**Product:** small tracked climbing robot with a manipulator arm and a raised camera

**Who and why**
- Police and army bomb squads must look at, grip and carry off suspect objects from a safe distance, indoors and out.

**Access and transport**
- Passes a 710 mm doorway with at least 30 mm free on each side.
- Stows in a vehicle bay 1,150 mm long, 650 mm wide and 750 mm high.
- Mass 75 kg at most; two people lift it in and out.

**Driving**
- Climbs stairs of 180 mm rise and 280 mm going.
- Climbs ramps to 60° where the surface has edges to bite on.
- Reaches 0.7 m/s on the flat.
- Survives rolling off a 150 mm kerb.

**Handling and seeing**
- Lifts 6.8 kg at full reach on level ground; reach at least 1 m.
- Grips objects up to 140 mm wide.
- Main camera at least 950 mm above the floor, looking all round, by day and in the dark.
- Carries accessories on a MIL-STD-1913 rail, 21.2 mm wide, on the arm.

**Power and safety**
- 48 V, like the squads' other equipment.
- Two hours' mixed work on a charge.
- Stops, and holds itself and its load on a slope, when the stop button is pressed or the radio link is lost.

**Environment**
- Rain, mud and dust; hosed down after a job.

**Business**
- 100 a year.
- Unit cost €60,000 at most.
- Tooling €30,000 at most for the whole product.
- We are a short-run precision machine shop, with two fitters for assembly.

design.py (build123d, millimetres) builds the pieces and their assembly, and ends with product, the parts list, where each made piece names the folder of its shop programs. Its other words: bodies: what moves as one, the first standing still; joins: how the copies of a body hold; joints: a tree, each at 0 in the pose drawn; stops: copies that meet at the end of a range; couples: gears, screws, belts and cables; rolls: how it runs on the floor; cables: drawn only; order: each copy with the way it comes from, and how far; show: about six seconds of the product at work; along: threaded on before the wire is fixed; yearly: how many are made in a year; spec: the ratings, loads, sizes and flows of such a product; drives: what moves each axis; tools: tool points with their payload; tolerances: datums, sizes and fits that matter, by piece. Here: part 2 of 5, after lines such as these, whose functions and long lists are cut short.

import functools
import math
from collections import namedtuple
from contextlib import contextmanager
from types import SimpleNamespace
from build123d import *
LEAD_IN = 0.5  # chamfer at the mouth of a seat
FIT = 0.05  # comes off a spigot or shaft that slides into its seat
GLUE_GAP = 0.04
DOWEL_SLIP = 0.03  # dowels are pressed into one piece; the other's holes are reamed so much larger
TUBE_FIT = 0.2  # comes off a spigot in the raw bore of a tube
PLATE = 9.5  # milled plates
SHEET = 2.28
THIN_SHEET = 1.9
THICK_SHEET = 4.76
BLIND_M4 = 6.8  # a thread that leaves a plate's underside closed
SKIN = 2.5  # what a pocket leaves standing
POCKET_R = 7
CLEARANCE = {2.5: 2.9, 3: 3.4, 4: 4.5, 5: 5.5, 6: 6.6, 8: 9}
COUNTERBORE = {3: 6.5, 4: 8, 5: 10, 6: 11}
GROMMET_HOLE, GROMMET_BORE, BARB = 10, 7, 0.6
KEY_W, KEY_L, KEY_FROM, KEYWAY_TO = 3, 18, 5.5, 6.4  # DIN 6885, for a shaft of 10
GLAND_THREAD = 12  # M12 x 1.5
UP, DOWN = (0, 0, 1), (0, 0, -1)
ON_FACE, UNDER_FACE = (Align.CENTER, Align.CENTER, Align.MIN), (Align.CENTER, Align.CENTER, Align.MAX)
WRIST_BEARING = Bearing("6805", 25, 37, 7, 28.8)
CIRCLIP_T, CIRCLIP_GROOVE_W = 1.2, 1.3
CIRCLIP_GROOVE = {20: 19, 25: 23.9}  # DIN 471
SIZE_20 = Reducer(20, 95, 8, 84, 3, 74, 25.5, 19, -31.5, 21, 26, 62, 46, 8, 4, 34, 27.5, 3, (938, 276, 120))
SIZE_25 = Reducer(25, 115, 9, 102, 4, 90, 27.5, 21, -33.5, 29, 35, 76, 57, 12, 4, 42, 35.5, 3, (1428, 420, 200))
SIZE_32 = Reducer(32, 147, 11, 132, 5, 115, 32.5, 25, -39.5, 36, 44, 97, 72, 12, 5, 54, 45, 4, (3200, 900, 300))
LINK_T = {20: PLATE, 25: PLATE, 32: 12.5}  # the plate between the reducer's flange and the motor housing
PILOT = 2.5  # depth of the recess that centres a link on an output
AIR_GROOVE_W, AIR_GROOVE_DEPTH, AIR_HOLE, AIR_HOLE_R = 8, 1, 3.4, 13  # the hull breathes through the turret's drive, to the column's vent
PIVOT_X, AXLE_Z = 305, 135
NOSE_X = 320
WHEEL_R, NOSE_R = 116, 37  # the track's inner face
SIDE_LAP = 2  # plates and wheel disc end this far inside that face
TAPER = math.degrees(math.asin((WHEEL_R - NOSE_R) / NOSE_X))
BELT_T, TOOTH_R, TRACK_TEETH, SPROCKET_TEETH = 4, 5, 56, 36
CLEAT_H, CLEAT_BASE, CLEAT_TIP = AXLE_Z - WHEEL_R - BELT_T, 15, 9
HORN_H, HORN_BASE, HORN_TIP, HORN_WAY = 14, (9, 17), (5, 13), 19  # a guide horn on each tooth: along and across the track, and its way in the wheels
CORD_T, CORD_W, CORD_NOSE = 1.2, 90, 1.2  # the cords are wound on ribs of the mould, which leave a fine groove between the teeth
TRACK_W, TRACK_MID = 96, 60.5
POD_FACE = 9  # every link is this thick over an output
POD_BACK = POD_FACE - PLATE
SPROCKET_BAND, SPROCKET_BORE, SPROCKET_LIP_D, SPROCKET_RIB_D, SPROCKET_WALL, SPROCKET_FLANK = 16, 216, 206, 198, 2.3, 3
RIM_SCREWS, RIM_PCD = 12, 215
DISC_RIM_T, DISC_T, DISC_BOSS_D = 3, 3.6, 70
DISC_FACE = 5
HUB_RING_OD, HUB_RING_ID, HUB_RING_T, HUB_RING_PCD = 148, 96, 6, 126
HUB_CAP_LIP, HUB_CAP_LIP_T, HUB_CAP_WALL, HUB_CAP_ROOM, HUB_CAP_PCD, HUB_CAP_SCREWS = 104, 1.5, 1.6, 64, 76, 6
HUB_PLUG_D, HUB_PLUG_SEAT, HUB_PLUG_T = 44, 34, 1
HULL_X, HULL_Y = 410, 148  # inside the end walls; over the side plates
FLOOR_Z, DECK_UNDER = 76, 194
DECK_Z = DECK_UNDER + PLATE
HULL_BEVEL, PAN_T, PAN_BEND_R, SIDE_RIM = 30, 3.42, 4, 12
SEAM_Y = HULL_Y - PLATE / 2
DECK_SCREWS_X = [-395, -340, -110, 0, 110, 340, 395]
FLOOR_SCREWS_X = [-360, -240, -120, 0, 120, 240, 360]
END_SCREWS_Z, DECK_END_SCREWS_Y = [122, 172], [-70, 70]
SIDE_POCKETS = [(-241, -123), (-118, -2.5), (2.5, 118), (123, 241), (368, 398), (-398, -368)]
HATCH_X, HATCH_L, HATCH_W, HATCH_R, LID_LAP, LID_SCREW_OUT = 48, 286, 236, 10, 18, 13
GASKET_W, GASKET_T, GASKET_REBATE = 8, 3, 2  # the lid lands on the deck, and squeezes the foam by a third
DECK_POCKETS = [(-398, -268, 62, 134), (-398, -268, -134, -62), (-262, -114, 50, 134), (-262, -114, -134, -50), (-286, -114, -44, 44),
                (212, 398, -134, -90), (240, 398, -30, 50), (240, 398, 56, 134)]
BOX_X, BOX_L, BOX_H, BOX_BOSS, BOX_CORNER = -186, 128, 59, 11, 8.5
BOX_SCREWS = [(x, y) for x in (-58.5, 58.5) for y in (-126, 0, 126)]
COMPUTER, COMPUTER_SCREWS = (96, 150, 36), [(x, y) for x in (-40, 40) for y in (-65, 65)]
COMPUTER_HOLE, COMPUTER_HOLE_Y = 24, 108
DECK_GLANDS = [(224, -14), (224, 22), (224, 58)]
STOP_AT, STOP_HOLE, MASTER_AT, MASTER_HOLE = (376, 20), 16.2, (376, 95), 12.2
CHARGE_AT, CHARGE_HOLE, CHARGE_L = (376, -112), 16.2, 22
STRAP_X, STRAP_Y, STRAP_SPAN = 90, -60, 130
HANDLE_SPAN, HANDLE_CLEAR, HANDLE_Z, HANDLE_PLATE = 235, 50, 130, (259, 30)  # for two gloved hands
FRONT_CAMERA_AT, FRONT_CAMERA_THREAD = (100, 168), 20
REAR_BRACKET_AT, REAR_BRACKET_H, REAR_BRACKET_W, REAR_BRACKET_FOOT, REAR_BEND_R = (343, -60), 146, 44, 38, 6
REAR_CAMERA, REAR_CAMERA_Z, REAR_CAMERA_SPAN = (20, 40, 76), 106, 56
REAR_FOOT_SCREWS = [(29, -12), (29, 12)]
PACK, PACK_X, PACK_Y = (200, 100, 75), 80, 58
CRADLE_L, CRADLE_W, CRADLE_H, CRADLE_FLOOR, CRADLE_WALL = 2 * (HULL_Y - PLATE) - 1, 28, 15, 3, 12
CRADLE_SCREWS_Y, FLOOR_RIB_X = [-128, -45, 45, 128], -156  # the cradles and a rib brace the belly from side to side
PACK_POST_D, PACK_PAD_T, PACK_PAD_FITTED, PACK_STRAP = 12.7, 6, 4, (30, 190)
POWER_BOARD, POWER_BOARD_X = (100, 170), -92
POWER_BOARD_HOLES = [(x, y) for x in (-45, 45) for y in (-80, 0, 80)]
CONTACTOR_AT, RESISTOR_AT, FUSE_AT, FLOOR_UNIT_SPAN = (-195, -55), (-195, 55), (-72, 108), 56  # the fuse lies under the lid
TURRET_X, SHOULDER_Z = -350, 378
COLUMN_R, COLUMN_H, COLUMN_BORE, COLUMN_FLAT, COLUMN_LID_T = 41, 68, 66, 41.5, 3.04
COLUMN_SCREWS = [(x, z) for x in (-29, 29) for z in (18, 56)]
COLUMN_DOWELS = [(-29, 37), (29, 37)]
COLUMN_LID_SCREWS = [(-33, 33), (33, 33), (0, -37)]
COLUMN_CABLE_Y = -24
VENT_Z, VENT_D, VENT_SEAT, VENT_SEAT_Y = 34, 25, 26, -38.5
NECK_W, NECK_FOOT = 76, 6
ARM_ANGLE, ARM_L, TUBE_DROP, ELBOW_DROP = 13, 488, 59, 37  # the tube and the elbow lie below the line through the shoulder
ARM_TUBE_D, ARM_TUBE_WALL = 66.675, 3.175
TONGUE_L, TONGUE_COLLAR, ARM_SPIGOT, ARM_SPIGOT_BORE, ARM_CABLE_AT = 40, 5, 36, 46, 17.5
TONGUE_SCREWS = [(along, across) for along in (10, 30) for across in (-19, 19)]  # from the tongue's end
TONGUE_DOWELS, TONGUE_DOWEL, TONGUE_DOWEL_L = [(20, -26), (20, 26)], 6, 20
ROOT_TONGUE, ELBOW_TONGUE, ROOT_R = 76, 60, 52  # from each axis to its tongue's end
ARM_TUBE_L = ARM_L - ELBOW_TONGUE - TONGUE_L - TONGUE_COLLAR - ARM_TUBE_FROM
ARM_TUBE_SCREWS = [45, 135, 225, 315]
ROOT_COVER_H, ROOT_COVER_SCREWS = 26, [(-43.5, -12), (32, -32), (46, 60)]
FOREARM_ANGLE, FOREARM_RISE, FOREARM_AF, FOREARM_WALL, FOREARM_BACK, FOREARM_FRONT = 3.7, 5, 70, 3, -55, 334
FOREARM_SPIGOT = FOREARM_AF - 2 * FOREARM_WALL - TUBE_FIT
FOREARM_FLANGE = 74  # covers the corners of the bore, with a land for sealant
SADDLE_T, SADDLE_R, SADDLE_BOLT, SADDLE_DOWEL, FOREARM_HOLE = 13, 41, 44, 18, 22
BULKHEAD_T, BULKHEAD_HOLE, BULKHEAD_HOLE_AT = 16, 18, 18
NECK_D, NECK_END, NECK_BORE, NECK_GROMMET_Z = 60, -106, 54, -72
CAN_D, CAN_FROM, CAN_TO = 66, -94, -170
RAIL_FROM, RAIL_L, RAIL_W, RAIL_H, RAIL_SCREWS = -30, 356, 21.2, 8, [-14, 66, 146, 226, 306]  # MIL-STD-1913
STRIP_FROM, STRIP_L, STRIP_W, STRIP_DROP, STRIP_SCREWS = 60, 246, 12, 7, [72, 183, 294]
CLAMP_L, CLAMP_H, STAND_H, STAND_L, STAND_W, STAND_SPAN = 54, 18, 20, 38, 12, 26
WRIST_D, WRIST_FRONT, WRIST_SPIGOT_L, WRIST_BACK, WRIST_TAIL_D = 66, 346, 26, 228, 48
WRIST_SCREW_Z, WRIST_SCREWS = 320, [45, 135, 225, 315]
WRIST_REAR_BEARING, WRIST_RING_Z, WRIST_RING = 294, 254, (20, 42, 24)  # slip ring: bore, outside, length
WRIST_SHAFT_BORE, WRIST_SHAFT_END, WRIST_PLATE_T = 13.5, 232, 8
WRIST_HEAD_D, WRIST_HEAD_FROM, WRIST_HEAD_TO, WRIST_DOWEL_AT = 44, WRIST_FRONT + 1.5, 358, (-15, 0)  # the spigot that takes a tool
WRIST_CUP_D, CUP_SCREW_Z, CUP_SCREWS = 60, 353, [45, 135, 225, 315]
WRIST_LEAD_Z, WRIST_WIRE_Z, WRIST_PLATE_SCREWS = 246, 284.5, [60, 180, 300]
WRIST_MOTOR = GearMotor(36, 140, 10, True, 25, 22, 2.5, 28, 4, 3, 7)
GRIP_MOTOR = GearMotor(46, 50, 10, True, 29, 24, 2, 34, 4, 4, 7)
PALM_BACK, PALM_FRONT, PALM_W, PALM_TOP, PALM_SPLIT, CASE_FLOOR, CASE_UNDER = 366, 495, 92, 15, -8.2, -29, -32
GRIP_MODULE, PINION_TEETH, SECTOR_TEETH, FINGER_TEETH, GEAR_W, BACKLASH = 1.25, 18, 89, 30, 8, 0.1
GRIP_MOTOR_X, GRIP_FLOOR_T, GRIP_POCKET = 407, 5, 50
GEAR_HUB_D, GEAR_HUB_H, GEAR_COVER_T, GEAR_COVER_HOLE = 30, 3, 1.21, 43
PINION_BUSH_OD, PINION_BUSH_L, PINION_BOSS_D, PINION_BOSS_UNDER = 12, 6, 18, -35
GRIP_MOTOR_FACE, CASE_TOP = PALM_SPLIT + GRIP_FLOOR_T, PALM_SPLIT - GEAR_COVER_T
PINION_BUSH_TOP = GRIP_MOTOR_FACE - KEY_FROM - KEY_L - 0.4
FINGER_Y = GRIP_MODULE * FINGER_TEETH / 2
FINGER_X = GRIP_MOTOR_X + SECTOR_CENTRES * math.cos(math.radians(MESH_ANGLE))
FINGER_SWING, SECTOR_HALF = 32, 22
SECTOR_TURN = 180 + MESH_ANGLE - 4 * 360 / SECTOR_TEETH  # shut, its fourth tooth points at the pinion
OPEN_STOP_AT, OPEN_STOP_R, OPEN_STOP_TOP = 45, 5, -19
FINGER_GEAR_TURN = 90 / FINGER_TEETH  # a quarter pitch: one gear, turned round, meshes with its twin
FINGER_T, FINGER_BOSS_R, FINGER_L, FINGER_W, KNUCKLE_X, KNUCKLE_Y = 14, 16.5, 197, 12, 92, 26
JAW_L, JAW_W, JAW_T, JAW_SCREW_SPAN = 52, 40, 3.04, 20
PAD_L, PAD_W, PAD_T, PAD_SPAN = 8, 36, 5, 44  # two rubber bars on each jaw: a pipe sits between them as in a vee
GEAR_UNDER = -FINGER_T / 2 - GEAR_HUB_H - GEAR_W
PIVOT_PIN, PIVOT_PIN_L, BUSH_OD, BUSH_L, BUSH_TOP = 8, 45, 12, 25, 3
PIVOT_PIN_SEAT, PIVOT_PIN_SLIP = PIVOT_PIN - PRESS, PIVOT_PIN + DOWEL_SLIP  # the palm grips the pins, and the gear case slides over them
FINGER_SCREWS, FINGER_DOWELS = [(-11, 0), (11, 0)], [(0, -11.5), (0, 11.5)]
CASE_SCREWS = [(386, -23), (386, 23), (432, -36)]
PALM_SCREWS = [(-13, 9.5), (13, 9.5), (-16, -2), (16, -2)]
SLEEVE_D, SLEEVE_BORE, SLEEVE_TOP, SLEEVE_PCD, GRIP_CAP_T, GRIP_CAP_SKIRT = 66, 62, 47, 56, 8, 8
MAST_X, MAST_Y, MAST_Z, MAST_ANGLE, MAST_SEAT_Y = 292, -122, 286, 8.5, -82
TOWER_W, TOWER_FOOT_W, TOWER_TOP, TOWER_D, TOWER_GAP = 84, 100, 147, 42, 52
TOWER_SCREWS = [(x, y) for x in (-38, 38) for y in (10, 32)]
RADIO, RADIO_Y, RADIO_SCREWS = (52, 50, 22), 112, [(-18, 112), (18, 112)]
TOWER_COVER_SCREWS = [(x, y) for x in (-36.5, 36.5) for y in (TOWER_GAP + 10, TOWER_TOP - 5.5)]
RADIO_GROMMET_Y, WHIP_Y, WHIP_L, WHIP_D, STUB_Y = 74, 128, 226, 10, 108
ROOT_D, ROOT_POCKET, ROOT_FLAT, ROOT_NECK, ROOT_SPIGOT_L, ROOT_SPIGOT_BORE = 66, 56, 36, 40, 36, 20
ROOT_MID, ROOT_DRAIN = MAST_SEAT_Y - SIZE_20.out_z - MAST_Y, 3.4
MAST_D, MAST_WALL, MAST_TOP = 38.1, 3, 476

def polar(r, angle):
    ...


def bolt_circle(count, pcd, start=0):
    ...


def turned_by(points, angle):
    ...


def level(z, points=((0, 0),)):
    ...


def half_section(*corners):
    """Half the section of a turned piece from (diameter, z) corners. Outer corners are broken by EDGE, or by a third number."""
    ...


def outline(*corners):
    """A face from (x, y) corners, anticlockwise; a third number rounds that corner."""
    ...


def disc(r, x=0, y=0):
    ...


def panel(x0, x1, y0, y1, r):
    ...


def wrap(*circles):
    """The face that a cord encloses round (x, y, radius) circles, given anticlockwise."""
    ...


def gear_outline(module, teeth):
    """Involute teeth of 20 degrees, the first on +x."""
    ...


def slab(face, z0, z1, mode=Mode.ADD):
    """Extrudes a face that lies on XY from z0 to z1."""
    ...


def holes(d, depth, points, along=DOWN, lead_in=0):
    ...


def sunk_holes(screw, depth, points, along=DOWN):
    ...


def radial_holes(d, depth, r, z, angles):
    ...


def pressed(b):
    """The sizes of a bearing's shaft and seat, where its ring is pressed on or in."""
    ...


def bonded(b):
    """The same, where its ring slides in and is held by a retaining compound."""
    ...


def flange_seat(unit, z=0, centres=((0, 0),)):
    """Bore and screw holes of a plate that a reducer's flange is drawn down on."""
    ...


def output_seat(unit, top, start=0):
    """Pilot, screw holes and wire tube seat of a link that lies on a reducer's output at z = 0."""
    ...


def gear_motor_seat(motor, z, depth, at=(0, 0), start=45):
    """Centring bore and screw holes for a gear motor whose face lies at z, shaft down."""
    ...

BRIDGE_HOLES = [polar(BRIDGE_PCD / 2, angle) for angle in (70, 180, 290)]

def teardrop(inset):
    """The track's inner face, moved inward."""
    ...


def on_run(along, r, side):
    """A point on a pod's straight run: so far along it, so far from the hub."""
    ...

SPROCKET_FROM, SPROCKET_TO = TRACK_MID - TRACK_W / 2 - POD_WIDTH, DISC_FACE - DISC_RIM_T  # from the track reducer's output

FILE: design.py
def make_wheel_disc():
    """Its middle closes the reducer's bore."""
    unit, od, inside = SIZE_20, 2 * (WHEEL_R - SIDE_LAP), DISC_FACE - DISC_T
    with BuildPart() as wheel:
        revolve(half_section((0, DISC_FACE), (od, DISC_FACE, 1), (od, SPROCKET_TO), (SPROCKET_LIP_D - FIT, SPROCKET_TO), (SPROCKET_LIP_D - FIT, inside, 0),
                             (DISC_BOSS_D, inside), (DISC_BOSS_D, -PILOT), (unit.out_d, -PILOT, LEAD_IN), (unit.out_d, 0), (unit.shaft + 4, 0), (unit.shaft + 4, 2), (0, 2)))
        holes(CLEARANCE[4], DISC_FACE, level(DISC_FACE, bolt_circle(unit.out_n, unit.out_pcd) + bolt_circle(RIM_SCREWS, RIM_PCD, 180 / SPROCKET_TEETH)))
        holes(3, DISC_T, level(DISC_FACE, bolt_circle(4, HUB_RING_PCD, 45) + bolt_circle(HUB_CAP_SCREWS, HUB_CAP_PCD)))
    return wheel.part


def make_hub_ring():
    with BuildPart() as ring:
        revolve(half_section((HUB_RING_OD, 0), (HUB_RING_OD, HUB_RING_T, 1.5), (HUB_RING_ID, HUB_RING_T, 1), (HUB_RING_ID, HUB_CAP_LIP_T),
                             (HUB_CAP_LIP + 0.4, HUB_CAP_LIP_T), (HUB_CAP_LIP + 0.4, 0)))
        sunk_holes(3, HUB_RING_T, level(HUB_RING_T, bolt_circle(4, HUB_RING_PCD, 45)))
    return ring.part


def make_hub_cap():
    od, roof = HUB_RING_ID - 0.2, HUB_RING_T - HUB_CAP_WALL
    with BuildPart() as cap:
        revolve(half_section((HUB_CAP_LIP, 0), (HUB_CAP_LIP, HUB_CAP_LIP_T), (od, HUB_CAP_LIP_T), (od, HUB_RING_T, 2.5), (HUB_PLUG_SEAT, HUB_RING_T), (HUB_PLUG_SEAT, roof),
                             (HUB_CAP_ROOM, roof), (HUB_CAP_ROOM, 0)))
        sunk_holes(3, HUB_RING_T, level(HUB_RING_T, bolt_circle(HUB_CAP_SCREWS, HUB_CAP_PCD)))
    return cap.part


def track_stations(count=TRACK_TEETH):
    """Each tooth's place on the track's inner face, and the angle in which it looks outward."""
    big, small, run = WHEEL_R + BELT_T / 2, NOSE_R + BELT_T / 2, NOSE_X * math.cos(math.radians(TAPER))
    round_big, round_small = big * math.radians(90 + TAPER), small * math.radians(90 - TAPER)
    pitch = 2 * (round_big + run + round_small) / count
    stations = []
    for k in range(count):
        side, s = (1, k * pitch) if k <= count / 2 else (-1, (count - k) * pitch)
        if s < round_big:
            angle = 180 - math.degrees(s / big)
            x, y = polar(WHEEL_R, angle)
        elif s < round_big + run:
            angle, (x, y) = 90 - TAPER, on_run(s - round_big, WHEEL_R, 1)
        else:
            angle = 90 - TAPER - math.degrees((s - round_big - run) / small)
            x, y = NOSE_X + polar(NOSE_R, angle)[0], polar(NOSE_R, angle)[1]
        stations.append(Location((x, side * y), side * angle))
    return stations


def track_section(row):
    """The belt with its teeth, and every second cleat."""
    tooth = disc(TOOTH_R) & panel(-TOOTH_R - 1, 1, -TOOTH_R - 1, TOOTH_R + 1, 0)
    with BuildSketch() as section:
        add(teardrop(-BELT_T))
        add(teardrop(0), mode=Mode.SUBTRACT)
        with Locations(*track_stations()):
            add(tooth)
        with Locations(*track_stations(2 * TRACK_TEETH)[1::8]):
            Rectangle(BELT_T, CORD_NOSE, mode=Mode.SUBTRACT)
        with Locations(*track_stations()[row::2]):
            add(outline((BELT_T - 2, -CLEAT_BASE / 2), (BELT_T + CLEAT_H, -CLEAT_TIP / 2), (BELT_T + CLEAT_H, CLEAT_TIP / 2), (BELT_T - 2, CLEAT_BASE / 2)))
    return section.sketch


def guide_horn():
    """Stands on -x from the track's inner face; its slanted sides lead it into the wheels."""
    with BuildPart() as horn:
        for x, size in ((1, HORN_BASE), (-HORN_H, HORN_TIP)):
            with BuildSketch(Plane.YZ.offset(x)):
                Rectangle(*size)
        loft()
    return horn.part


def make_track_cords():
    with BuildPart() as cords:
        slab(teardrop(-(BELT_T + CORD_T) / 2) - teardrop(-(BELT_T - CORD_T) / 2), -CORD_W / 2, CORD_W / 2)
    return cords.part


def make_track():
    """Moulded endless over its cords."""
    horn, cords = guide_horn(), make_track_cords()
    with BuildPart() as track:
        extrude(track_section(0), amount=TRACK_W / 2, dir=UP)
        extrude(track_section(1), amount=TRACK_W / 2, dir=DOWN)
        with Locations(*track_stations()):
            add(horn)
        add(cords, mode=Mode.SUBTRACT)
    return track.part


# ================================================================ hull
def hull_section(out, top):
    """The hull seen from the side, so far outside the belly pan's inner face."""
    x, z, r, slant = HULL_X + out, FLOOR_Z - out, PAN_BEND_R + out, out * math.tan(math.pi / 8)
    knee, heel = FLOOR_Z + HULL_BEVEL - slant, HULL_X - HULL_BEVEL + slant
    return outline((-x, top), (-x, knee, r), (-heel, z, r), (heel, z, r), (x, knee, r), (x, top))


def make_side_plate():
    """Drawn flat: y is the hull's height, the outer face lies on z = 0."""
    with BuildPart() as plate:
        slab(hull_section(0, DECK_UNDER), -PLATE, 0)
        for x0, x1 in SIDE_POCKETS:
            low = FLOOR_Z + SIDE_RIM + (HULL_BEVEL - 8 if abs(x0) > PIVOT_X else 0)
            slab(panel(x0, x1, low, DECK_UNDER - SIDE_RIM, POCKET_R), -PLATE, -SKIN, Mode.SUBTRACT)
        flange_seat(SIZE_25, 0, [(-PIVOT_X, AXLE_Z), (PIVOT_X, AXLE_Z)])
        holes(4, 9, [(x, DECK_UNDER, -PLATE / 2) for x in DECK_SCREWS_X], (0, -1, 0))
        holes(4, 9, [(x, FLOOR_Z, -PLATE / 2) for x in FLOOR_SCREWS_X], (0, 1, 0))
        for end in (-1, 1):
            holes(4, 9, [(end * HULL_X, z, -PLATE / 2) for z in END_SCREWS_Z], (-end, 0, 0))
    return plate.part


SEAM_SCREWS = [(x, side * SEAM_Y) for x in FLOOR_SCREWS_X for side in (-1, 1)]
END_SCREWS = [(side * SEAM_Y, z) for z in END_SCREWS_Z for side in (-1, 1)] + [(y, DECK_Z - PLATE / 2) for y in DECK_END_SCREWS_Y]
HANDLE_SCREWS = [(side * HANDLE_SPAN / 2, HANDLE_Z) for side in (-1, 1)]
CRADLE_SCREWS = [(PACK_X + end * (PACK[0] / 2 + CRADLE_WALL / 2), y) for end in (-1, 1) for y in CRADLE_SCREWS_Y]
RIB_SCREWS = [(FLOOR_RIB_X, y) for y in CRADLE_SCREWS_Y]
UNIT_SCREWS = [(x + u, y + v) for (x, y), angle in ((CONTACTOR_AT, 90), (RESISTOR_AT, 90), (FUSE_AT, 0)) for u, v in bolt_circle(2, FLOOR_UNIT_SPAN, angle)]
POWER_STANDOFFS = [(POWER_BOARD_X + x, y) for x, y in POWER_BOARD_HOLES]
FLOOR_SCREWS = {4: SEAM_SCREWS + CRADLE_SCREWS + RIB_SCREWS + UNIT_SCREWS + [(PACK_X, 0)], 3: POWER_STANDOFFS}
END_HOLES = {CLEARANCE[4]: END_SCREWS, CLEARANCE[6]: HANDLE_SCREWS}


def make_belly_pan():
    """The robot's skid: the heads of its screws lie flush."""
    with BuildPart() as pan:
        extrude(Plane.XZ * (hull_section(PAN_T, DECK_Z) - hull_section(0, DECK_Z)), amount=HULL_Y, both=True)
        for screw, points in FLOOR_SCREWS.items():
            sunk_holes(screw, PAN_T, level(FLOOR_Z - PAN_T, points), UP)
        for d, points in END_HOLES.items():
            for end in (-1, 1):
                holes(d, PAN_T, [(end * HULL_X, y, z) for y, z in points], (end, 0, 0))
        holes(FRONT_CAMERA_THREAD + 0.4, PAN_T, [(-HULL_X, *FRONT_CAMERA_AT)], (-1, 0, 0))
    return pan.part


def make_floor_rib():
    with BuildPart() as rib:
        slab(panel(-CRADLE_WALL / 2, CRADLE_WALL / 2, -CRADLE_L / 2, CRADLE_L / 2, 3), 0, CRADLE_H)
        holes(4, CRADLE_H, [(0, y, CRADLE_H) for y in CRADLE_SCREWS_Y])
    return rib.part


def make_handle_plate():
    """Spreads a handle's load over the inside of the end wall"""
    with BuildPart() as plate:
        with BuildSketch():
            RectangleRounded(*HANDLE_PLATE, 8)
        extrude(amount=THICK_SHEET)
        holes(CLEARANCE[6], THICK_SHEET, [(x, 0, THICK_SHEET) for x, _ in HANDLE_SCREWS])
    return plate.part


def hatch_outline(out=0):
    return panel(-HATCH_L / 2 - out, HATCH_L / 2 + out, -HATCH_W / 2 - out, HATCH_W / 2 + out, HATCH_R + out)


LID_SCREWS = [(x * (HATCH_L / 2 + LID_SCREW_OUT), y * (HATCH_W / 2 + LID_SCREW_OUT)) for x, y in [(x, y) for x in (-0.9, -0.3, 0.3, 0.9) for y in (-1, 1)] + [(x, y) for x in (-1, 1) for y in (-0.45, 0.45)]]
DECK_SCREWS = [(x, side * SEAM_Y) for x in DECK_SCREWS_X for side in (-1, 1)]
TOWER_FOOT_SCREWS = [(MAST_X + x, MAST_SEAT_Y + y) for x, y in TOWER_SCREWS]


def shifted(points, x, y=0):
    return [(u + x, v + y) for u, v in points]


def make_deck():
    """Its top lies on z = 0."""
    with BuildPart() as deck:
        Box(2 * HULL_X, 2 * HULL_Y, PLATE, align=UNDER_FACE)
        slab(Pos(HATCH_X, 0) * hatch_outline(), -PLATE, 0, Mode.SUBTRACT)
        slab(Pos(HATCH_X, 0) * hatch_outline(GASKET_W), -GASKET_REBATE, 0, Mode.SUBTRACT)
        for pocket in DECK_POCKETS:
            slab(panel(*pocket, POCKET_R), -PLATE, -SKIN, Mode.SUBTRACT)
        flange_seat(SIZE_25, 0, [(TURRET_X, 0)])
        holes(CLEARANCE[4], PLATE, level(0, DECK_SCREWS + shifted(BOX_SCREWS + COMPUTER_SCREWS, BOX_X)))
        holes(4, BLIND_M4, level(0, shifted(LID_SCREWS, HATCH_X) + shifted(REAR_FOOT_SCREWS, *REAR_BRACKET_AT)))
        holes(CLEARANCE[6], PLATE, level(0, TOWER_FOOT_SCREWS))
        holes(GLAND_THREAD, PLATE, level(0, DECK_GLANDS))
        holes(GLAND_THREAD + 10, 2.5, level(-PLATE, DECK_GLANDS), UP)
        holes(COMPUTER_HOLE, PLATE, [(BOX_X, COMPUTER_HOLE_Y, 0)])
        holes(STOP_HOLE, PLATE, level(0, [STOP_AT]))
        holes(MASTER_HOLE, PLATE, level(0, [MASTER_AT]))
        holes(CHARGE_HOLE, PLATE, level(0, [CHARGE_AT]))
        for end in (-1, 1):
            holes(4, 9, [(end * HULL_X, y, -PLATE / 2) for y in DECK_END_SCREWS_Y], (-end, 0, 0))
    return deck.part


def make_deck_box():
    with BuildPart() as box:
        with BuildSketch():
            RectangleRounded(BOX_L, 2 * HULL_Y, 3)
        extrude(amount=BOX_H)
        wall, rib, end = BOX_L / 2 - SKIN, BOX_L / 2 - BOX_BOSS, HULL_Y - SKIN
        slab(panel(-rib, rib, -end, end, BOX_CORNER), 0, BOX_H - SKIN, Mode.SUBTRACT)
        for side in (-1, 1):  # bays between the ribs that take the screws
            slab(panel(-wall, wall, *sorted((side * BOX_BOSS / 2, side * (BOX_SCREWS[-1][1] - BOX_BOSS / 2))), BOX_CORNER), 0, BOX_H - SKIN, Mode.SUBTRACT)
        holes(4, 11, level(0, BOX_SCREWS), UP)
    return box.part


STRAP_SCREWS = [(STRAP_X - HATCH_X + end * STRAP_SPAN / 2, STRAP_Y) for end in (-1, 1)]


def make_lid():
    with BuildPart() as lid:
        with BuildSketch():
            RectangleRounded(HATCH_L + 2 * LID_LAP, HATCH_W + 2 * LID_LAP, 8)
        extrude(amount=SHEET)
        holes(CLEARANCE[4], SHEET, level(SHEET, LID_SCREWS + STRAP_SCREWS))
    return lid.part


def make_lid_gasket():
    with BuildPart() as gasket:
        slab(hatch_outline(GASKET_W - 0.5) - hatch_outline(), 0, GASKET_T)
    return gasket.part


def make_battery_cradle():
    """Its wall stands on +x of the packs' ends."""
    with BuildPart() as cradle:
        slab(panel(CRADLE_WALL - CRADLE_W, CRADLE_WALL, -CRADLE_L / 2, CRADLE_L / 2, 3), 0, CRADLE_H)
        for y in (-PACK_Y, PACK_Y):
            slab(panel(-2 * CRADLE_W, 0.3, y - PACK[1] / 2 - 0.3, y + PACK[1] / 2 + 0.3, POCKET_R), CRADLE_FLOOR, CRADLE_H, Mode.SUBTRACT)
        holes(4, CRADLE_H, [(CRADLE_WALL / 2, y, CRADLE_H) for y in CRADLE_SCREWS_Y])
    return cradle.part


PACK_POST_L = CRADLE_FLOOR + PACK[2] + PACK_PAD_FITTED


def make_battery_post():
    with BuildPart() as post:
        revolve(half_section((0, 0), (PACK_POST_D, 0), (PACK_POST_D, PACK_POST_L), (0, PACK_POST_L)))
        holes(6, 14, level(PACK_POST_L))
        holes(4, 9, level(0), UP)
    return post.part


def make_battery_strap():
    with BuildPart() as strap:
        with BuildSketch():
            RectangleRounded(*PACK_STRAP, 5)
            Circle(CLEARANCE[6] / 2, mode=Mode.SUBTRACT)
        extrude(amount=THICK_SHEET)
    return strap.part


def make_battery_pad():
    with BuildPart() as pad:
        with BuildSketch():
            RectangleRounded(*PACK_STRAP, 5)
            Circle(PACK_POST_D / 2 + 1, mode=Mode.SUBTRACT)
        extrude(amount=PACK_PAD_T)
    return pad.part


REAR_CAMERA_SCREWS = [(0, REAR_CAMERA_Z + side * REAR_CAMERA_SPAN / 2) for side in (-1, 1)]


def make_rear_camera_bracket():
    with BuildPart() as bracket:
        extrude(Plane.XZ * outline((0, 0, REAR_BEND_R + THICK_SHEET), (REAR_BRACKET_FOOT, 0), (REAR_BRACKET_FOOT, THICK_SHEET), (THICK_SHEET, THICK_SHEET, REAR_BEND_R),
                                   (THICK_SHEET, REAR_BRACKET_H), (0, REAR_BRACKET_H)), amount=REAR_BRACKET_W / 2, both=True)
        holes(CLEARANCE[4], THICK_SHEET, level(THICK_SHEET, REAR_FOOT_SCREWS))
        holes(CLEARANCE[4], THICK_SHEET, [(0, y, z) for y, z in REAR_CAMERA_SCREWS], (1, 0, 0))
    return bracket.part


# ================================================================ arm
def column_outline():
    return wrap((0, 0, COLUMN_R), (COLUMN_R - 4, COLUMN_FLAT - 3, 3), (4 - COLUMN_R, COLUMN_FLAT - 3, 3))


def make_turret_column():
    with BuildPart() as column:
        slab(column_outline(), -PILOT, COLUMN_H)
        holes(COLUMN_BORE, COLUMN_H - POD_FACE, level(COLUMN_H))
        output_seat(SIZE_25, POD_FACE)
        holes(3, 8, level(COLUMN_H, COLUMN_LID_SCREWS))
        holes(6, 14.5, [(x, COLUMN_FLAT, z) for x, z in COLUMN_SCREWS], (0, -1, 0))
        holes(6, 10, [(x, COLUMN_FLAT, z) for x, z in COLUMN_DOWELS], (0, -1, 0))
        holes(VENT_SEAT, COLUMN_R, [(0, VENT_SEAT_Y, VENT_Z)], (0, -1, 0))
        holes(GLAND_THREAD, COLUMN_R / 2, [(0, VENT_SEAT_Y, VENT_Z)], (0, 1, 0))
        holes(AIR_HOLE, POD_FACE, [(0, AIR_HOLE_R, POD_FACE)])
    return column.part


def make_column_lid():
    with BuildPart() as lid:
        slab(column_outline(), 0, COLUMN_LID_T)
        holes(CLEARANCE[3], COLUMN_LID_T, level(COLUMN_LID_T, COLUMN_LID_SCREWS))
        holes(GROMMET_HOLE, COLUMN_LID_T, [(0, COLUMN_CABLE_Y, COLUMN_LID_T)])
    return lid.part


COLUMN_BELOW = SHOULDER_Z - DECK_Z - SIZE_25.out_z  # from the shoulder's axis down to the turret's output


def make_shoulder_plate():
    """Drawn about the shoulder's axis, x upward."""
    with BuildPart() as plate:
        with BuildSketch():
            Circle(SIZE_32.od / 2)
            Rectangle(COLUMN_BELOW - NECK_FOOT, NECK_W, align=(Align.MAX, Align.CENTER))
            fillet([v for v in vertices() if v.X < 0], 10)
        extrude(amount=-LINK_T[32])
        flange_seat(SIZE_32)
        holes(CLEARANCE[6], LINK_T[32], [(z - COLUMN_BELOW, x, 0) for x, z in COLUMN_SCREWS])
        holes(6 + DOWEL_SLIP, LINK_T[32], [(z - COLUMN_BELOW, x, 0) for x, z in COLUMN_DOWELS])
    return plate.part


def root_outline(inset=0):
    x0, x1, y0, y1 = ROOT_TONGUE, ROOT_TONGUE + TONGUE_L - 6, TUBE_DROP - ARM_TUBE_D / 2 + 6, TUBE_DROP + ARM_TUBE_D / 2 - 6
    return wrap((0, 0, ROOT_R - inset), (x1, y0, 6 - inset), (x1, y1, 6 - inset), (x0, y1, 6 - inset))


ROOT_SCREWS, ROOT_DOWELS = (shifted(points, ROOT_TONGUE, TUBE_DROP) for points in (TONGUE_SCREWS, TONGUE_DOWELS))
ELBOW_SCREWS, ELBOW_DOWELS = (shifted(turned_by(points, 180), -ELBOW_TONGUE, ELBOW_DROP - TUBE_DROP) for points in (TONGUE_SCREWS, TONGUE_DOWELS))


def make_root_plate():
    with BuildPart() as plate:
        slab(root_outline(), POD_BACK, POD_FACE)
        slab(disc(ROOT_R), -PILOT, POD_BACK)
        output_seat(SIZE_32, POD_FACE)
        holes(CLEARANCE[8], PLATE, level(POD_FACE, ROOT_SCREWS))
        holes(TONGUE_DOWEL + DOWEL_SLIP, PLATE, level(POD_FACE, ROOT_DOWELS))
        holes(4, PLATE, level(POD_FACE, ROOT_COVER_SCREWS))
    return plate.part


def make_root_cover():
    with BuildPart() as cover:
        slab(root_outline(), 0, ROOT_COVER_H)
        fillet(cover.edges().group_by(Axis.Z)[-1], 4)
        slab(root_outline(SKIN), 0, ROOT_COVER_H - SKIN, Mode.SUBTRACT)
        with Locations(*ROOT_COVER_SCREWS):
            Cylinder(5.5, ROOT_COVER_H - SKIN, align=ON_FACE)
        holes(CLEARANCE[4], ROOT_COVER_H, level(ROOT_COVER_H, ROOT_COVER_SCREWS))
        holes(COUNTERBORE[4], ROOT_COVER_H - 12, level(ROOT_COVER_H, ROOT_COVER_SCREWS))
        with Locations((ROOT_TONGUE + TONGUE_L, TUBE_DROP, 0)):  # a notch, so that it lifts off over the cable's bush
            Box(4 * SKIN, 15, ARM_CABLE_AT - PLATE + 7.5, align=ON_FACE, mode=Mode.SUBTRACT)
    return cover.part


def make_elbow_plate():
    x, y = 6 - ELBOW_TONGUE - TONGUE_L, ELBOW_DROP - TUBE_DROP
    with BuildPart() as plate:
        slab(wrap((0, 0, SIZE_25.od / 2), (x, y + ARM_TUBE_D / 2 - 6, 6), (x, y - ARM_TUBE_D / 2 + 6, 6)), -PLATE, 0)
        flange_seat(SIZE_25)
        holes(CLEARANCE[8], PLATE, level(0, ELBOW_SCREWS))
        holes(TONGUE_DOWEL + DOWEL_SLIP, PLATE, level(0, ELBOW_DOWELS))
    return plate.part


def tube_end(cable_side):
    """A spigot for the arm's tube, and a half-round tongue on +x that the joint's plate is bolted to."""
    spigot, end = ARM_TUBE_D - 2 * ARM_TUBE_WALL - TUBE_FIT, TONGUE_COLLAR + TONGUE_L
    with BuildPart() as piece:
        revolve(half_section((0, end), (ARM_TUBE_D, end, 1), (ARM_TUBE_D, 0), (spigot, 0), (spigot, -ARM_SPIGOT, LEAD_IN), (ARM_SPIGOT_BORE, -ARM_SPIGOT), (ARM_SPIGOT_BORE, 0), (0, 0)))
        slab(panel(-ARM_TUBE_D, 0, -ARM_TUBE_D, ARM_TUBE_D, 0), TONGUE_COLLAR, end, Mode.SUBTRACT)
        holes(GROMMET_HOLE, end, [(cable_side * ARM_CABLE_AT, 0, end)])
        holes(8, 14, [(0, across, end - along) for along, across in TONGUE_SCREWS], (1, 0, 0))
        holes(TONGUE_DOWEL, TONGUE_DOWEL_L - PLATE + 0.5, [(0, across, end - along) for along, across in TONGUE_DOWELS], (1, 0, 0))
        radial_holes(5, 9, spigot / 2, -ARM_SPIGOT / 2, ARM_TUBE_SCREWS)
    return piece.part


def make_shoulder_tube_end():
    return tube_end(-1)


def make_elbow_tube_end():
    return tube_end(1)


def make_arm_tube():
    with BuildPart() as tube:
        Cylinder(ARM_TUBE_D / 2, ARM_TUBE_L, align=ON_FACE)
        holes(ARM_TUBE_D - 2 * ARM_TUBE_WALL, ARM_TUBE_L, level(0), UP)
        for z in (ARM_SPIGOT / 2, ARM_TUBE_L - ARM_SPIGOT / 2):
            radial_holes(CLEARANCE[5], 5, ARM_TUBE_D / 2, z, ARM_TUBE_SCREWS)
    return tube.part


def make_elbow_saddle():
    with BuildPart() as saddle:
        slab(wrap((0, 0, SADDLE_R), (-SADDLE_BOLT, -FOREARM_RISE, 10), (0, 0, SADDLE_R), (SADDLE_BOLT, -FOREARM_RISE, 10)), -PILOT, SADDLE_T)
        output_seat(SIZE_25, SADDLE_T)
        holes(8, SADDLE_T + PILOT, [(x, -FOREARM_RISE, SADDLE_T) for x in (-SADDLE_BOLT, SADDLE_BOLT)])
        holes(5, 7, [(x, -FOREARM_RISE, SADDLE_T) for x in (-SADDLE_DOWEL, SADDLE_DOWEL)])
    return saddle.part


def make_forearm():
    """An eight-sided extrusion along z, with x upward."""
    flat = FOREARM_AF / 2
    with BuildPart() as tube:
        with BuildSketch(Plane.XY.offset(FOREARM_BACK)):
            RegularPolygon(flat, 8, major_radius=False, rotation=22.5)
            RegularPolygon(flat - FOREARM_WALL, 8, major_radius=False, rotation=22.5, mode=Mode.SUBTRACT)
        extrude(amount=FOREARM_FRONT - FOREARM_BACK)
        for z in (-SADDLE_BOLT, SADDLE_BOLT):
            radial_holes(CLEARANCE[8], FOREARM_AF, flat, z, [270])
        for z in (-SADDLE_DOWEL, SADDLE_DOWEL):
            radial_holes(5 + DOWEL_SLIP, FOREARM_WALL, flat, z, [90])
        radial_holes(FOREARM_HOLE, FOREARM_AF, flat, 0, [270])
        radial_holes(CLEARANCE[4], FOREARM_WALL, flat, WRIST_SCREW_Z, WRIST_SCREWS)
        holes(3, FOREARM_WALL, [(flat, 0, z) for z in RAIL_SCREWS], (-1, 0, 0))
        holes(3, FOREARM_WALL, [(-STRIP_DROP, -flat, z) for z in STRIP_SCREWS], (0, 1, 0))
    return tube.part


def make_forearm_strip():
    with BuildPart() as strip:
        slab(panel(STRIP_FROM, STRIP_FROM + STRIP_L, -STRIP_W / 2, STRIP_W / 2, 3), 0, THIN_SHEET)
        holes(CLEARANCE[3], THIN_SHEET, [(x, 0, THIN_SHEET) for x in STRIP_SCREWS])
    return strip.part


def make_forearm_bulkhead():
    with BuildPart() as bulkhead:
        revolve(half_section((0, -BULKHEAD_T / 2), (FOREARM_SPIGOT, -BULKHEAD_T / 2, LEAD_IN), (FOREARM_SPIGOT, BULKHEAD_T / 2, LEAD_IN), (0, BULKHEAD_T / 2)))
        holes(BULKHEAD_HOLE, BULKHEAD_T, [(x, 0, BULKHEAD_T / 2) for x in (-BULKHEAD_HOLE_AT, BULKHEAD_HOLE_AT)])
        radial_holes(CLEARANCE[8], FOREARM_SPIGOT, FOREARM_SPIGOT / 2, 0, [270])
    return bulkhead.part


NECK_WALL_FRONT, NECK_WALL_BACK = -SADDLE_BOLT + BULKHEAD_T / 2, FOREARM_BACK - 3
CAN_SCREWS, CAN_SCREW_Z = [0, 120, 240], (CAN_FROM + NECK_END) / 2
TAIL_HOLES = [(-x, y) for x, y in BRIDGE_HOLES]

def make_forearm_neck():
    with BuildPart() as neck:
        revolve(half_section((0, NECK_WALL_FRONT), (FOREARM_SPIGOT, NECK_WALL_FRONT, LEAD_IN), (FOREARM_SPIGOT, FOREARM_BACK), (FOREARM_FLANGE, FOREARM_BACK), (FOREARM_FLANGE, NECK_WALL_BACK),
                             (NECK_D - FIT, NECK_WALL_BACK), (NECK_D - FIT, NECK_END), (NECK_BORE, NECK_END), (NECK_BORE, NECK_WALL_BACK), (0, NECK_WALL_BACK)))
        holes(BULKHEAD_HOLE, NECK_WALL_FRONT - NECK_WALL_BACK, [(1 - BULKHEAD_HOLE_AT, 0, NECK_WALL_FRONT)])
        radial_holes(CLEARANCE[8], FOREARM_SPIGOT, FOREARM_SPIGOT / 2, -SADDLE_BOLT, [270])
        holes(3, 7.5, level(NECK_WALL_BACK, TAIL_HOLES), UP)
        radial_holes(3, 4, NECK_D / 2, CAN_SCREW_Z, CAN_SCREWS)
        radial_holes(GROMMET_HOLE, 5, NECK_D / 2, NECK_GROMMET_Z, [180])
    return neck.part


def make_tail_can():
    with BuildPart() as can:
        revolve(half_section((0, CAN_TO), (CAN_D, CAN_TO, 5), (CAN_D, CAN_FROM, 1), (NECK_D, CAN_FROM), (NECK_D, CAN_TO + 4.5), (0, CAN_TO + 4.5)))
        radial_holes(CLEARANCE[3], 4, CAN_D / 2, CAN_SCREW_Z, CAN_SCREWS)
    return can.part


def make_camera_stand():
    """A block with a round window, standing on z = 0."""
    with BuildPart() as stand:
        with BuildSketch(Plane.XZ):
            Rectangle(STAND_L, STAND_H, align=(Align.CENTER, Align.MIN))
            with Locations((0, STAND_H / 2)):
                Circle(STAND_H / 2 - 4, mode=Mode.SUBTRACT)
        extrude(amount=STAND_W / 2, both=True)
        holes(CLEARANCE[4], STAND_H, [(x * STAND_SPAN / 2, 0, STAND_H) for x in (-1, 1)])
    return stand.part


def make_wrist_housing():
    b, front, spigot_end, ring_end = pressed(WRIST_BEARING), bonded(WRIST_BEARING).od, FOREARM_FRONT - WRIST_SPIGOT_L, WRIST_RING_Z + WRIST_RING[2]
    with BuildPart() as housing:
        revolve(half_section((WRIST_D, WRIST_FRONT, 2), (WRIST_D, FOREARM_FRONT + 3), (FOREARM_FLANGE, FOREARM_FRONT + 3), (FOREARM_FLANGE, FOREARM_FRONT), (FOREARM_SPIGOT, FOREARM_FRONT),
                             (FOREARM_SPIGOT, spigot_end, LEAD_IN), (WRIST_TAIL_D, spigot_end), (WRIST_TAIL_D, WRIST_BACK), (WRIST_RING[1] + GLUE_GAP, WRIST_BACK), (WRIST_RING[1] + GLUE_GAP, ring_end),
                             (WRIST_RING[1] - 4, ring_end), (WRIST_RING[1] - 4, WRIST_REAR_BEARING - 1), (b.od, WRIST_REAR_BEARING), (b.od, WRIST_REAR_BEARING + b.width),
                             (b.od - 3, WRIST_REAR_BEARING + b.width), (b.od - 3, WRIST_FRONT - b.width), (front, WRIST_FRONT - b.width), (front, WRIST_FRONT, LEAD_IN)))
        radial_holes(4, 9, FOREARM_SPIGOT / 2, WRIST_SCREW_Z, WRIST_SCREWS)
        radial_holes(CLEARANCE[3], 4, WRIST_TAIL_D / 2, WRIST_BACK + WRIST_PLATE_T / 2, WRIST_PLATE_SCREWS)
        radial_holes(GROMMET_HOLE, 5, WRIST_TAIL_D / 2, WRIST_LEAD_Z, [90])  # for the leads of the slip ring's body
        radial_holes(GROMMET_HOLE, 7, WRIST_TAIL_D / 2, WRIST_WIRE_Z, [270])  # a window to lead those of its rotor into the shaft
    return housing.part


def keyway(z0, z1):
    slab(panel(0, KEYWAY_TO, -KEY_W / 2, KEY_W / 2, 0), z0, z1, Mode.SUBTRACT)


def make_wrist_shaft():
    """Drawn along z like the forearm; x looks toward the gripper motor's cap. Only the front bearing's seat is tight."""
    b, slide, groove, head = pressed(WRIST_BEARING), bonded(WRIST_BEARING).bore, CIRCLIP_GROOVE[WRIST_BEARING.bore], WRIST_HEAD_D - FIT
    clip, ring_seat = WRIST_REAR_BEARING - CIRCLIP_GROOVE_W, WRIST_RING[0] - GLUE_GAP
    with BuildPart() as shaft:
        revolve(half_section((WRIST_SHAFT_BORE, WRIST_HEAD_TO), (head, WRIST_HEAD_TO, LEAD_IN), (head, WRIST_HEAD_FROM), (b.inner - 0.8, WRIST_HEAD_FROM), (b.inner - 0.8, WRIST_FRONT, 0),
                             (b.bore, WRIST_FRONT), (b.bore, WRIST_FRONT - b.width), (slide, WRIST_FRONT - b.width - 1), (slide, WRIST_REAR_BEARING, 0), (groove, WRIST_REAR_BEARING),
                             (groove, clip), (slide, clip, 0), (slide, clip - 3), (ring_seat, clip - 3), (ring_seat, WRIST_SHAFT_END), (WRIST_MOTOR.shaft, WRIST_SHAFT_END),
                             (WRIST_MOTOR.shaft, WRIST_RING_Z, 0), (WRIST_SHAFT_BORE, WRIST_RING_Z)))
        keyway(WRIST_SHAFT_END, WRIST_RING_Z)
        radial_holes(7, 7, WRIST_RING[0] / 2, WRIST_WIRE_Z, [0])  # ahead of the slip ring, whose rotor's leads leave by its front face
        radial_holes(4, 10, head / 2, CUP_SCREW_Z, CUP_SCREWS)
        holes(4, 6, level(WRIST_HEAD_TO, [WRIST_DOWEL_AT]))
    return shaft.part


def make_wrist_cup():
    """Stays on the gripper, which comes off the wrist shaft's head with four screws from outside."""
    with BuildPart() as cup:
        revolve(half_section((WRIST_SHAFT_BORE, PALM_BACK), (WRIST_CUP_D, PALM_BACK, 1), (WRIST_CUP_D, WRIST_HEAD_FROM), (WRIST_HEAD_D, WRIST_HEAD_FROM, LEAD_IN),
                             (WRIST_HEAD_D, WRIST_HEAD_TO), (WRIST_SHAFT_BORE, WRIST_HEAD_TO)))
        sunk_holes(4, PALM_BACK - WRIST_HEAD_TO, level(WRIST_HEAD_TO, [(z, -y) for y, z in PALM_SCREWS]), UP)
        holes(4 + DOWEL_SLIP, PALM_BACK - WRIST_HEAD_TO, level(PALM_BACK, [WRIST_DOWEL_AT]))
        radial_holes(CLEARANCE[4], 10, WRIST_CUP_D / 2, CUP_SCREW_Z, CUP_SCREWS)
    return cup.part


def make_wrist_motor_plate():
    screws = bolt_circle(WRIST_MOTOR.screws, WRIST_MOTOR.pcd, 45)
    with BuildPart() as plate:
        revolve(half_section((WRIST_MOTOR.boss + 0.1, 0), (WRIST_RING[1], 0), (WRIST_RING[1], WRIST_PLATE_T), (WRIST_MOTOR.boss + 0.1, WRIST_PLATE_T)))
        holes(CLEARANCE[3], WRIST_PLATE_T, level(WRIST_PLATE_T, screws))
        radial_holes(3, 5, WRIST_RING[1] / 2, WRIST_PLATE_T / 2, WRIST_PLATE_SCREWS)
    return plate.part


# ================================================================ gripper
PIVOTS = [(FINGER_X, FINGER_Y), (FINGER_X, -FINGER_Y)]


def palm_outline():
    neck, half = SLEEVE_D / 2, PALM_W / 2
    return outline((PALM_BACK, -neck + 4, 3), (GRIP_MOTOR_X + 8, -half, 20), (PALM_FRONT, -half, 22), (PALM_FRONT, half, 22), (GRIP_MOTOR_X + 2, half, 20), (PALM_BACK, neck - 4, 3))


def make_palm():
    with BuildPart() as palm:
        slab(palm_outline(), PALM_SPLIT, PALM_TOP)
        slab(panel(FINGER_X - FINGER_BOSS_R - 4.5, PALM_FRONT + 1, -PALM_W, PALM_W, 0), PALM_SPLIT, FINGER_T / 2 + 0.2, Mode.SUBTRACT)  # the fingers swing here
        holes(GRIP_POCKET, PALM_TOP - GRIP_MOTOR_FACE, [(GRIP_MOTOR_X, 0, PALM_TOP)])
        gear_motor_seat(GRIP_MOTOR, GRIP_MOTOR_FACE, GRIP_FLOOR_T, (GRIP_MOTOR_X, 0))
        holes(3, 8, level(PALM_TOP, shifted(bolt_circle(3, SLEEVE_PCD), GRIP_MOTOR_X)))
        holes(PIVOT_PIN_SEAT, PALM_TOP, level(PALM_TOP, PIVOTS))
        holes(4, 10.5, level(PALM_SPLIT, CASE_SCREWS), UP)
        holes(9, GRIP_MOTOR_X - PALM_BACK - GRIP_POCKET / 2 + 2, [(PALM_BACK, 0, 3)], (1, 0, 0))  # cable way
        holes(4, 10, [(PALM_BACK, y, z) for y, z in PALM_SCREWS], (1, 0, 0))
    return palm.part


def make_gear_cover():
    """Shuts the greased gears off from the fingers' slot; an O-ring wipes it round each gear's hub"""
    with BuildPart() as cover:
        slab(palm_outline(), CASE_TOP, PALM_SPLIT)
        holes(GEAR_HUB_D + 0.6, GEAR_COVER_T, level(PALM_SPLIT, PIVOTS))
        holes(GEAR_COVER_HOLE, GEAR_COVER_T, [(GRIP_MOTOR_X, 0, PALM_SPLIT)])
        holes(CLEARANCE[4], GEAR_COVER_T, level(PALM_SPLIT, CASE_SCREWS))
    return cover.part


def make_gear_case():
    wall, half = 3.5, PALM_W / 2 - 3.5
    room = outline((GRIP_MOTOR_X - 18, -20, 8), (FINGER_X - 41, -26.5, 8), (FINGER_X - 24, -half, 5), (PALM_FRONT - wall + 0.5, -half, 19),
                   (PALM_FRONT - wall + 0.5, half, 19), (GRIP_MOTOR_X + 4, half, 8), (GRIP_MOTOR_X - 18, 16, 8))
    (stop_x, stop_y), = shifted(turned_by([(OPEN_STOP_AT, OPEN_STOP_R)], SECTOR_TURN + SECTOR_HALF + FINGER_SWING), *PIVOTS[0])
    with BuildPart() as case:
        slab(palm_outline(), CASE_UNDER, CASE_TOP)
        slab(room, OPEN_STOP_TOP, CASE_TOP, Mode.SUBTRACT)
        with BuildSketch(Plane.XY.offset(OPEN_STOP_TOP)):  # a rib stays, which the sector meets when the fingers are wide open
            add(room)
            add(wrap((stop_x, stop_y, OPEN_STOP_R), (stop_x, -PALM_W, OPEN_STOP_R)), mode=Mode.SUBTRACT)
            fillet([v for v in vertices() if abs(abs(v.X - stop_x) - OPEN_STOP_R) < 0.01 and v.Y < stop_y - 1], 5)
        extrude(amount=CASE_FLOOR - OPEN_STOP_TOP, mode=Mode.SUBTRACT)
        for pivot, top in zip(PIVOTS, (GEAR_UNDER - GEAR_W, BUSH_TOP - BUSH_L)):  # thrust bosses
            with Locations((*pivot, CASE_FLOOR)):
                Cylinder(BUSH_OD / 2 + 0.5, top - 0.2 - CASE_FLOOR, align=ON_FACE)
        slab(disc(PINION_BOSS_D / 2, GRIP_MOTOR_X), PINION_BOSS_UNDER, PINION_BUSH_TOP)  # bears the far end of the motor's shaft
        holes(PINION_BUSH_OD, PINION_BUSH_L, [(GRIP_MOTOR_X, 0, PINION_BUSH_TOP)])
        holes(PIVOT_PIN_SLIP, CASE_TOP - CASE_UNDER, level(CASE_TOP, PIVOTS))
        holes(CLEARANCE[4], CASE_TOP - CASE_UNDER, level(CASE_TOP, CASE_SCREWS))
    return case.part


JAW_X, JAW_SEAT = FINGER_L - JAW_L / 2, JAW_T + PAD_T - FINGER_Y
JAW_SCREWS = [(side * JAW_SCREW_SPAN / 2, 0) for side in (-1, 1)]


def make_finger():
    """Drawn about its pivot; +y is its outer side."""
    inner, jaw = JAW_SEAT, FINGER_L - JAW_L
    with BuildPart() as finger:
        with BuildSketch():
            add(outline((0, -FINGER_BOSS_R), (KNUCKLE_X - 46, 3 - FINGER_BOSS_R, 10), (KNUCKLE_X, KNUCKLE_Y - FINGER_W - 1, 20), (jaw - 3, inner, 8), (FINGER_L, inner),
                        (FINGER_L, inner + FINGER_W - 3, 4), (jaw + 3, inner + FINGER_W + 2, 20), (KNUCKLE_X, KNUCKLE_Y + 2, 25), (34, FINGER_BOSS_R - 6, 20), (0, FINGER_BOSS_R)))
            with Locations((0, 0)):
                Circle(FINGER_BOSS_R + 0.5)
            add(wrap((32, -2, 4), (52, 2, 4), (KNUCKLE_X - 20, KNUCKLE_Y - FINGER_W - 2, 2.6)), mode=Mode.SUBTRACT)
        extrude(amount=FINGER_T / 2, both=True)
        holes(BUSH_OD, FINGER_T, level(FINGER_T / 2))
        holes(4, FINGER_T, level(FINGER_T / 2, FINGER_SCREWS + FINGER_DOWELS))
        holes(3, 6.5, [(JAW_X + x, JAW_SEAT, z) for x, z in JAW_SCREWS], (0, 1, 0))
    return finger.part


def make_jaw_plate():
    with BuildPart() as jaw:
        with BuildSketch():
            RectangleRounded(JAW_L, JAW_W, 2)
        extrude(amount=JAW_T)
        sunk_holes(3, JAW_T, level(JAW_T, JAW_SCREWS))
    return jaw.part


def make_finger_pad():
    with BuildPart() as pad:
        Box(PAD_L, PAD_W, PAD_T, align=ON_FACE)
    return pad.part


def finger_holes(turn, top=GEAR_W):
    holes(BUSH_OD + DOWEL_SLIP, top, level(top))
    holes(CLEARANCE[4], top, level(top, turned_by(FINGER_SCREWS, -turn)))
    holes(4 + DOWEL_SLIP, top, level(top, turned_by(FINGER_DOWELS, -turn)))


def make_finger_gear():
    with BuildPart() as gear:
        slab(gear_outline(GRIP_MODULE, FINGER_TEETH), 0, GEAR_W)
        revolve(half_section((0, GEAR_W), (GEAR_HUB_D, GEAR_W, 0), (GEAR_HUB_D, GEAR_W + GEAR_HUB_H), (0, GEAR_W + GEAR_HUB_H)))
        fillet([e for e in edges().filter_by(GeomType.CIRCLE).filter_by_position(Axis.Z, GEAR_W, GEAR_W) if abs(e.radius - GEAR_HUB_D / 2) < 0.01], 0.5)
        finger_holes(FINGER_GEAR_TURN, GEAR_W + GEAR_HUB_H)
    return gear.part


def sector_blank():
    tip = GRIP_MODULE * (SECTOR_TEETH / 2 + 1)
    with BuildPart() as blank:
        with BuildSketch():
            Circle(tip)
            Polygon((0, 0), polar(2 * tip, -SECTOR_HALF), polar(2 * tip, SECTOR_HALF), align=None, mode=Mode.INTERSECT)
            Circle(FINGER_BOSS_R)
            fillet([v for v in vertices() if 0 < v.X < FINGER_BOSS_R], POCKET_R)
        extrude(amount=GEAR_W)
        finger_holes(SECTOR_TURN)
    return blank.part


def make_grip_sector():
    with BuildPart() as sector:
        add(sector_blank())
        slab(gear_outline(GRIP_MODULE, SECTOR_TEETH), 0, GEAR_W, Mode.INTERSECT)
    return sector.part


def make_grip_pinion():
    """As long as its key."""
    with BuildPart() as pinion:
        slab(gear_outline(GRIP_MODULE, PINION_TEETH), 0, KEY_L)
        holes(GRIP_MOTOR.shaft, KEY_L, level(0), UP)
        keyway(0, KEY_L)
    return pinion.part


SLEEVE_SCREW_Z, SLEEVE_SCREWS = SLEEVE_TOP - GRIP_CAP_SKIRT / 2, [0, 180]


def make_grip_motor_sleeve():
    with BuildPart() as sleeve:
        revolve(half_section((SLEEVE_D, PALM_TOP), (SLEEVE_D, SLEEVE_TOP), (SLEEVE_BORE, SLEEVE_TOP), (SLEEVE_BORE, PALM_TOP + 3), (GRIP_POCKET, PALM_TOP + 3), (GRIP_POCKET, PALM_TOP)))
        holes(CLEARANCE[3], 3, level(PALM_TOP, bolt_circle(3, SLEEVE_PCD)), UP)
        radial_holes(CLEARANCE[3], 3, SLEEVE_D / 2, SLEEVE_SCREW_Z, SLEEVE_SCREWS)
    return sleeve.part


def make_grip_motor_cap():
    top, low, inside = SLEEVE_TOP + GRIP_CAP_T, SLEEVE_TOP - GRIP_CAP_SKIRT, SLEEVE_BORE - 8
    with BuildPart() as cap:
        revolve(half_section((0, top - 2), (SLEEVE_D / 2, top - 2), (SLEEVE_D / 2, top, 1), (SLEEVE_D, top, 2), (SLEEVE_D, SLEEVE_TOP), (SLEEVE_BORE - FIT, SLEEVE_TOP), (SLEEVE_BORE - FIT, low),
                             (inside, low), (inside, top - 4), (0, top - 4)))
        radial_holes(3, 5, SLEEVE_BORE / 2, SLEEVE_SCREW_Z, SLEEVE_SCREWS)
    return cap.part


# ================================================================ mast and camera head
TOWER_FOOT = DECK_Z - MAST_Z


def make_tower():
    """Drawn about the mast's fold, y upward; its left face lies on z = 0."""
    foot, half = TOWER_FOOT_W / 2, TOWER_W / 2
    with BuildPart() as tower:
        slab(outline((-foot, TOWER_FOOT), (foot, TOWER_FOOT), (foot, TOWER_GAP - 22, 10), (half, TOWER_GAP - 6, 10), (half, TOWER_TOP, 3),
                     (-half, TOWER_TOP, 3), (-half, TOWER_GAP - 6, 10), (-foot, TOWER_GAP - 22, 10)), -TOWER_D, 0)
        slab(panel(-TOWER_W, TOWER_W, -TOWER_GAP, TOWER_GAP + 4, 0), -TOWER_D, -PLATE, Mode.SUBTRACT)  # room for the mast's motor
        slab(panel(-28, 28, TOWER_FOOT + 4, 1 - TOWER_GAP + 20, POCKET_R), -TOWER_D, -PLATE, Mode.SUBTRACT)
        slab(panel(11 - half, half - 11, TOWER_GAP + 8, TOWER_TOP - 4, POCKET_R), -TOWER_D, -3, Mode.SUBTRACT)  # the radio's room
        flange_seat(SIZE_20)
        holes(3, 8, level(-TOWER_D, TOWER_COVER_SCREWS), UP)
        holes(6, 14, [(x, TOWER_FOOT, -depth) for x, depth in TOWER_SCREWS], (0, 1, 0))
        holes(6, 11, [(half, WHIP_Y, -TOWER_D / 2)], (-1, 0, 0))
        holes(6, 11, [(-half, STUB_Y, -TOWER_D / 2)], (1, 0, 0))
    return tower.part


def make_tower_cover():
    with BuildPart() as cover:
        slab(panel(-TOWER_W / 2, TOWER_W / 2, TOWER_GAP + 4, TOWER_TOP, 3), 0, SHEET)
        holes(CLEARANCE[3], SHEET, level(SHEET, TOWER_COVER_SCREWS + RADIO_SCREWS))
        holes(GROMMET_HOLE, SHEET, [(0, RADIO_GROMMET_Y, SHEET)])
    return cover.part


MAST_BORE = MAST_D - 2 * MAST_WALL
ROOT_SCREW_Z = ROOT_FLAT + ROOT_SPIGOT_L / 2
ROOT_TOP = 2 * ROOT_MID


def make_mast_root():
    """Drawn on the mast reducer's output; the mast leaves along +x."""
    with BuildPart() as root:
        with BuildSketch(Plane.XY.offset(-PILOT)):
            Circle(ROOT_D / 2)
            Rectangle(ROOT_FLAT, ROOT_NECK, align=(Align.MIN, Align.CENTER))
            fillet([v for v in vertices() if 0 < v.X < ROOT_FLAT - 1], 10)
        extrude(amount=ROOT_TOP + PILOT)
        with Locations(Plane((ROOT_FLAT, 0, ROOT_MID), z_dir=(1, 0, 0))):
            Cylinder((MAST_BORE - TUBE_FIT) / 2, ROOT_SPIGOT_L, align=ON_FACE)
        holes(ROOT_POCKET, ROOT_TOP - POD_FACE, level(ROOT_TOP))
        output_seat(SIZE_20, POD_FACE)
        holes(ROOT_SPIGOT_BORE, ROOT_FLAT + ROOT_SPIGOT_L - ROOT_POCKET / 2 + 3, [(ROOT_FLAT + ROOT_SPIGOT_L, 0, ROOT_MID)], (-1, 0, 0))
        radial_holes(ROOT_DRAIN, 6, ROOT_D / 2, POD_FACE + 2, [180])  # lowest when the mast stands
        holes(4, MAST_BORE, [(ROOT_SCREW_Z, MAST_BORE / 2, ROOT_MID)], (0, -1, 0))
    return root.part
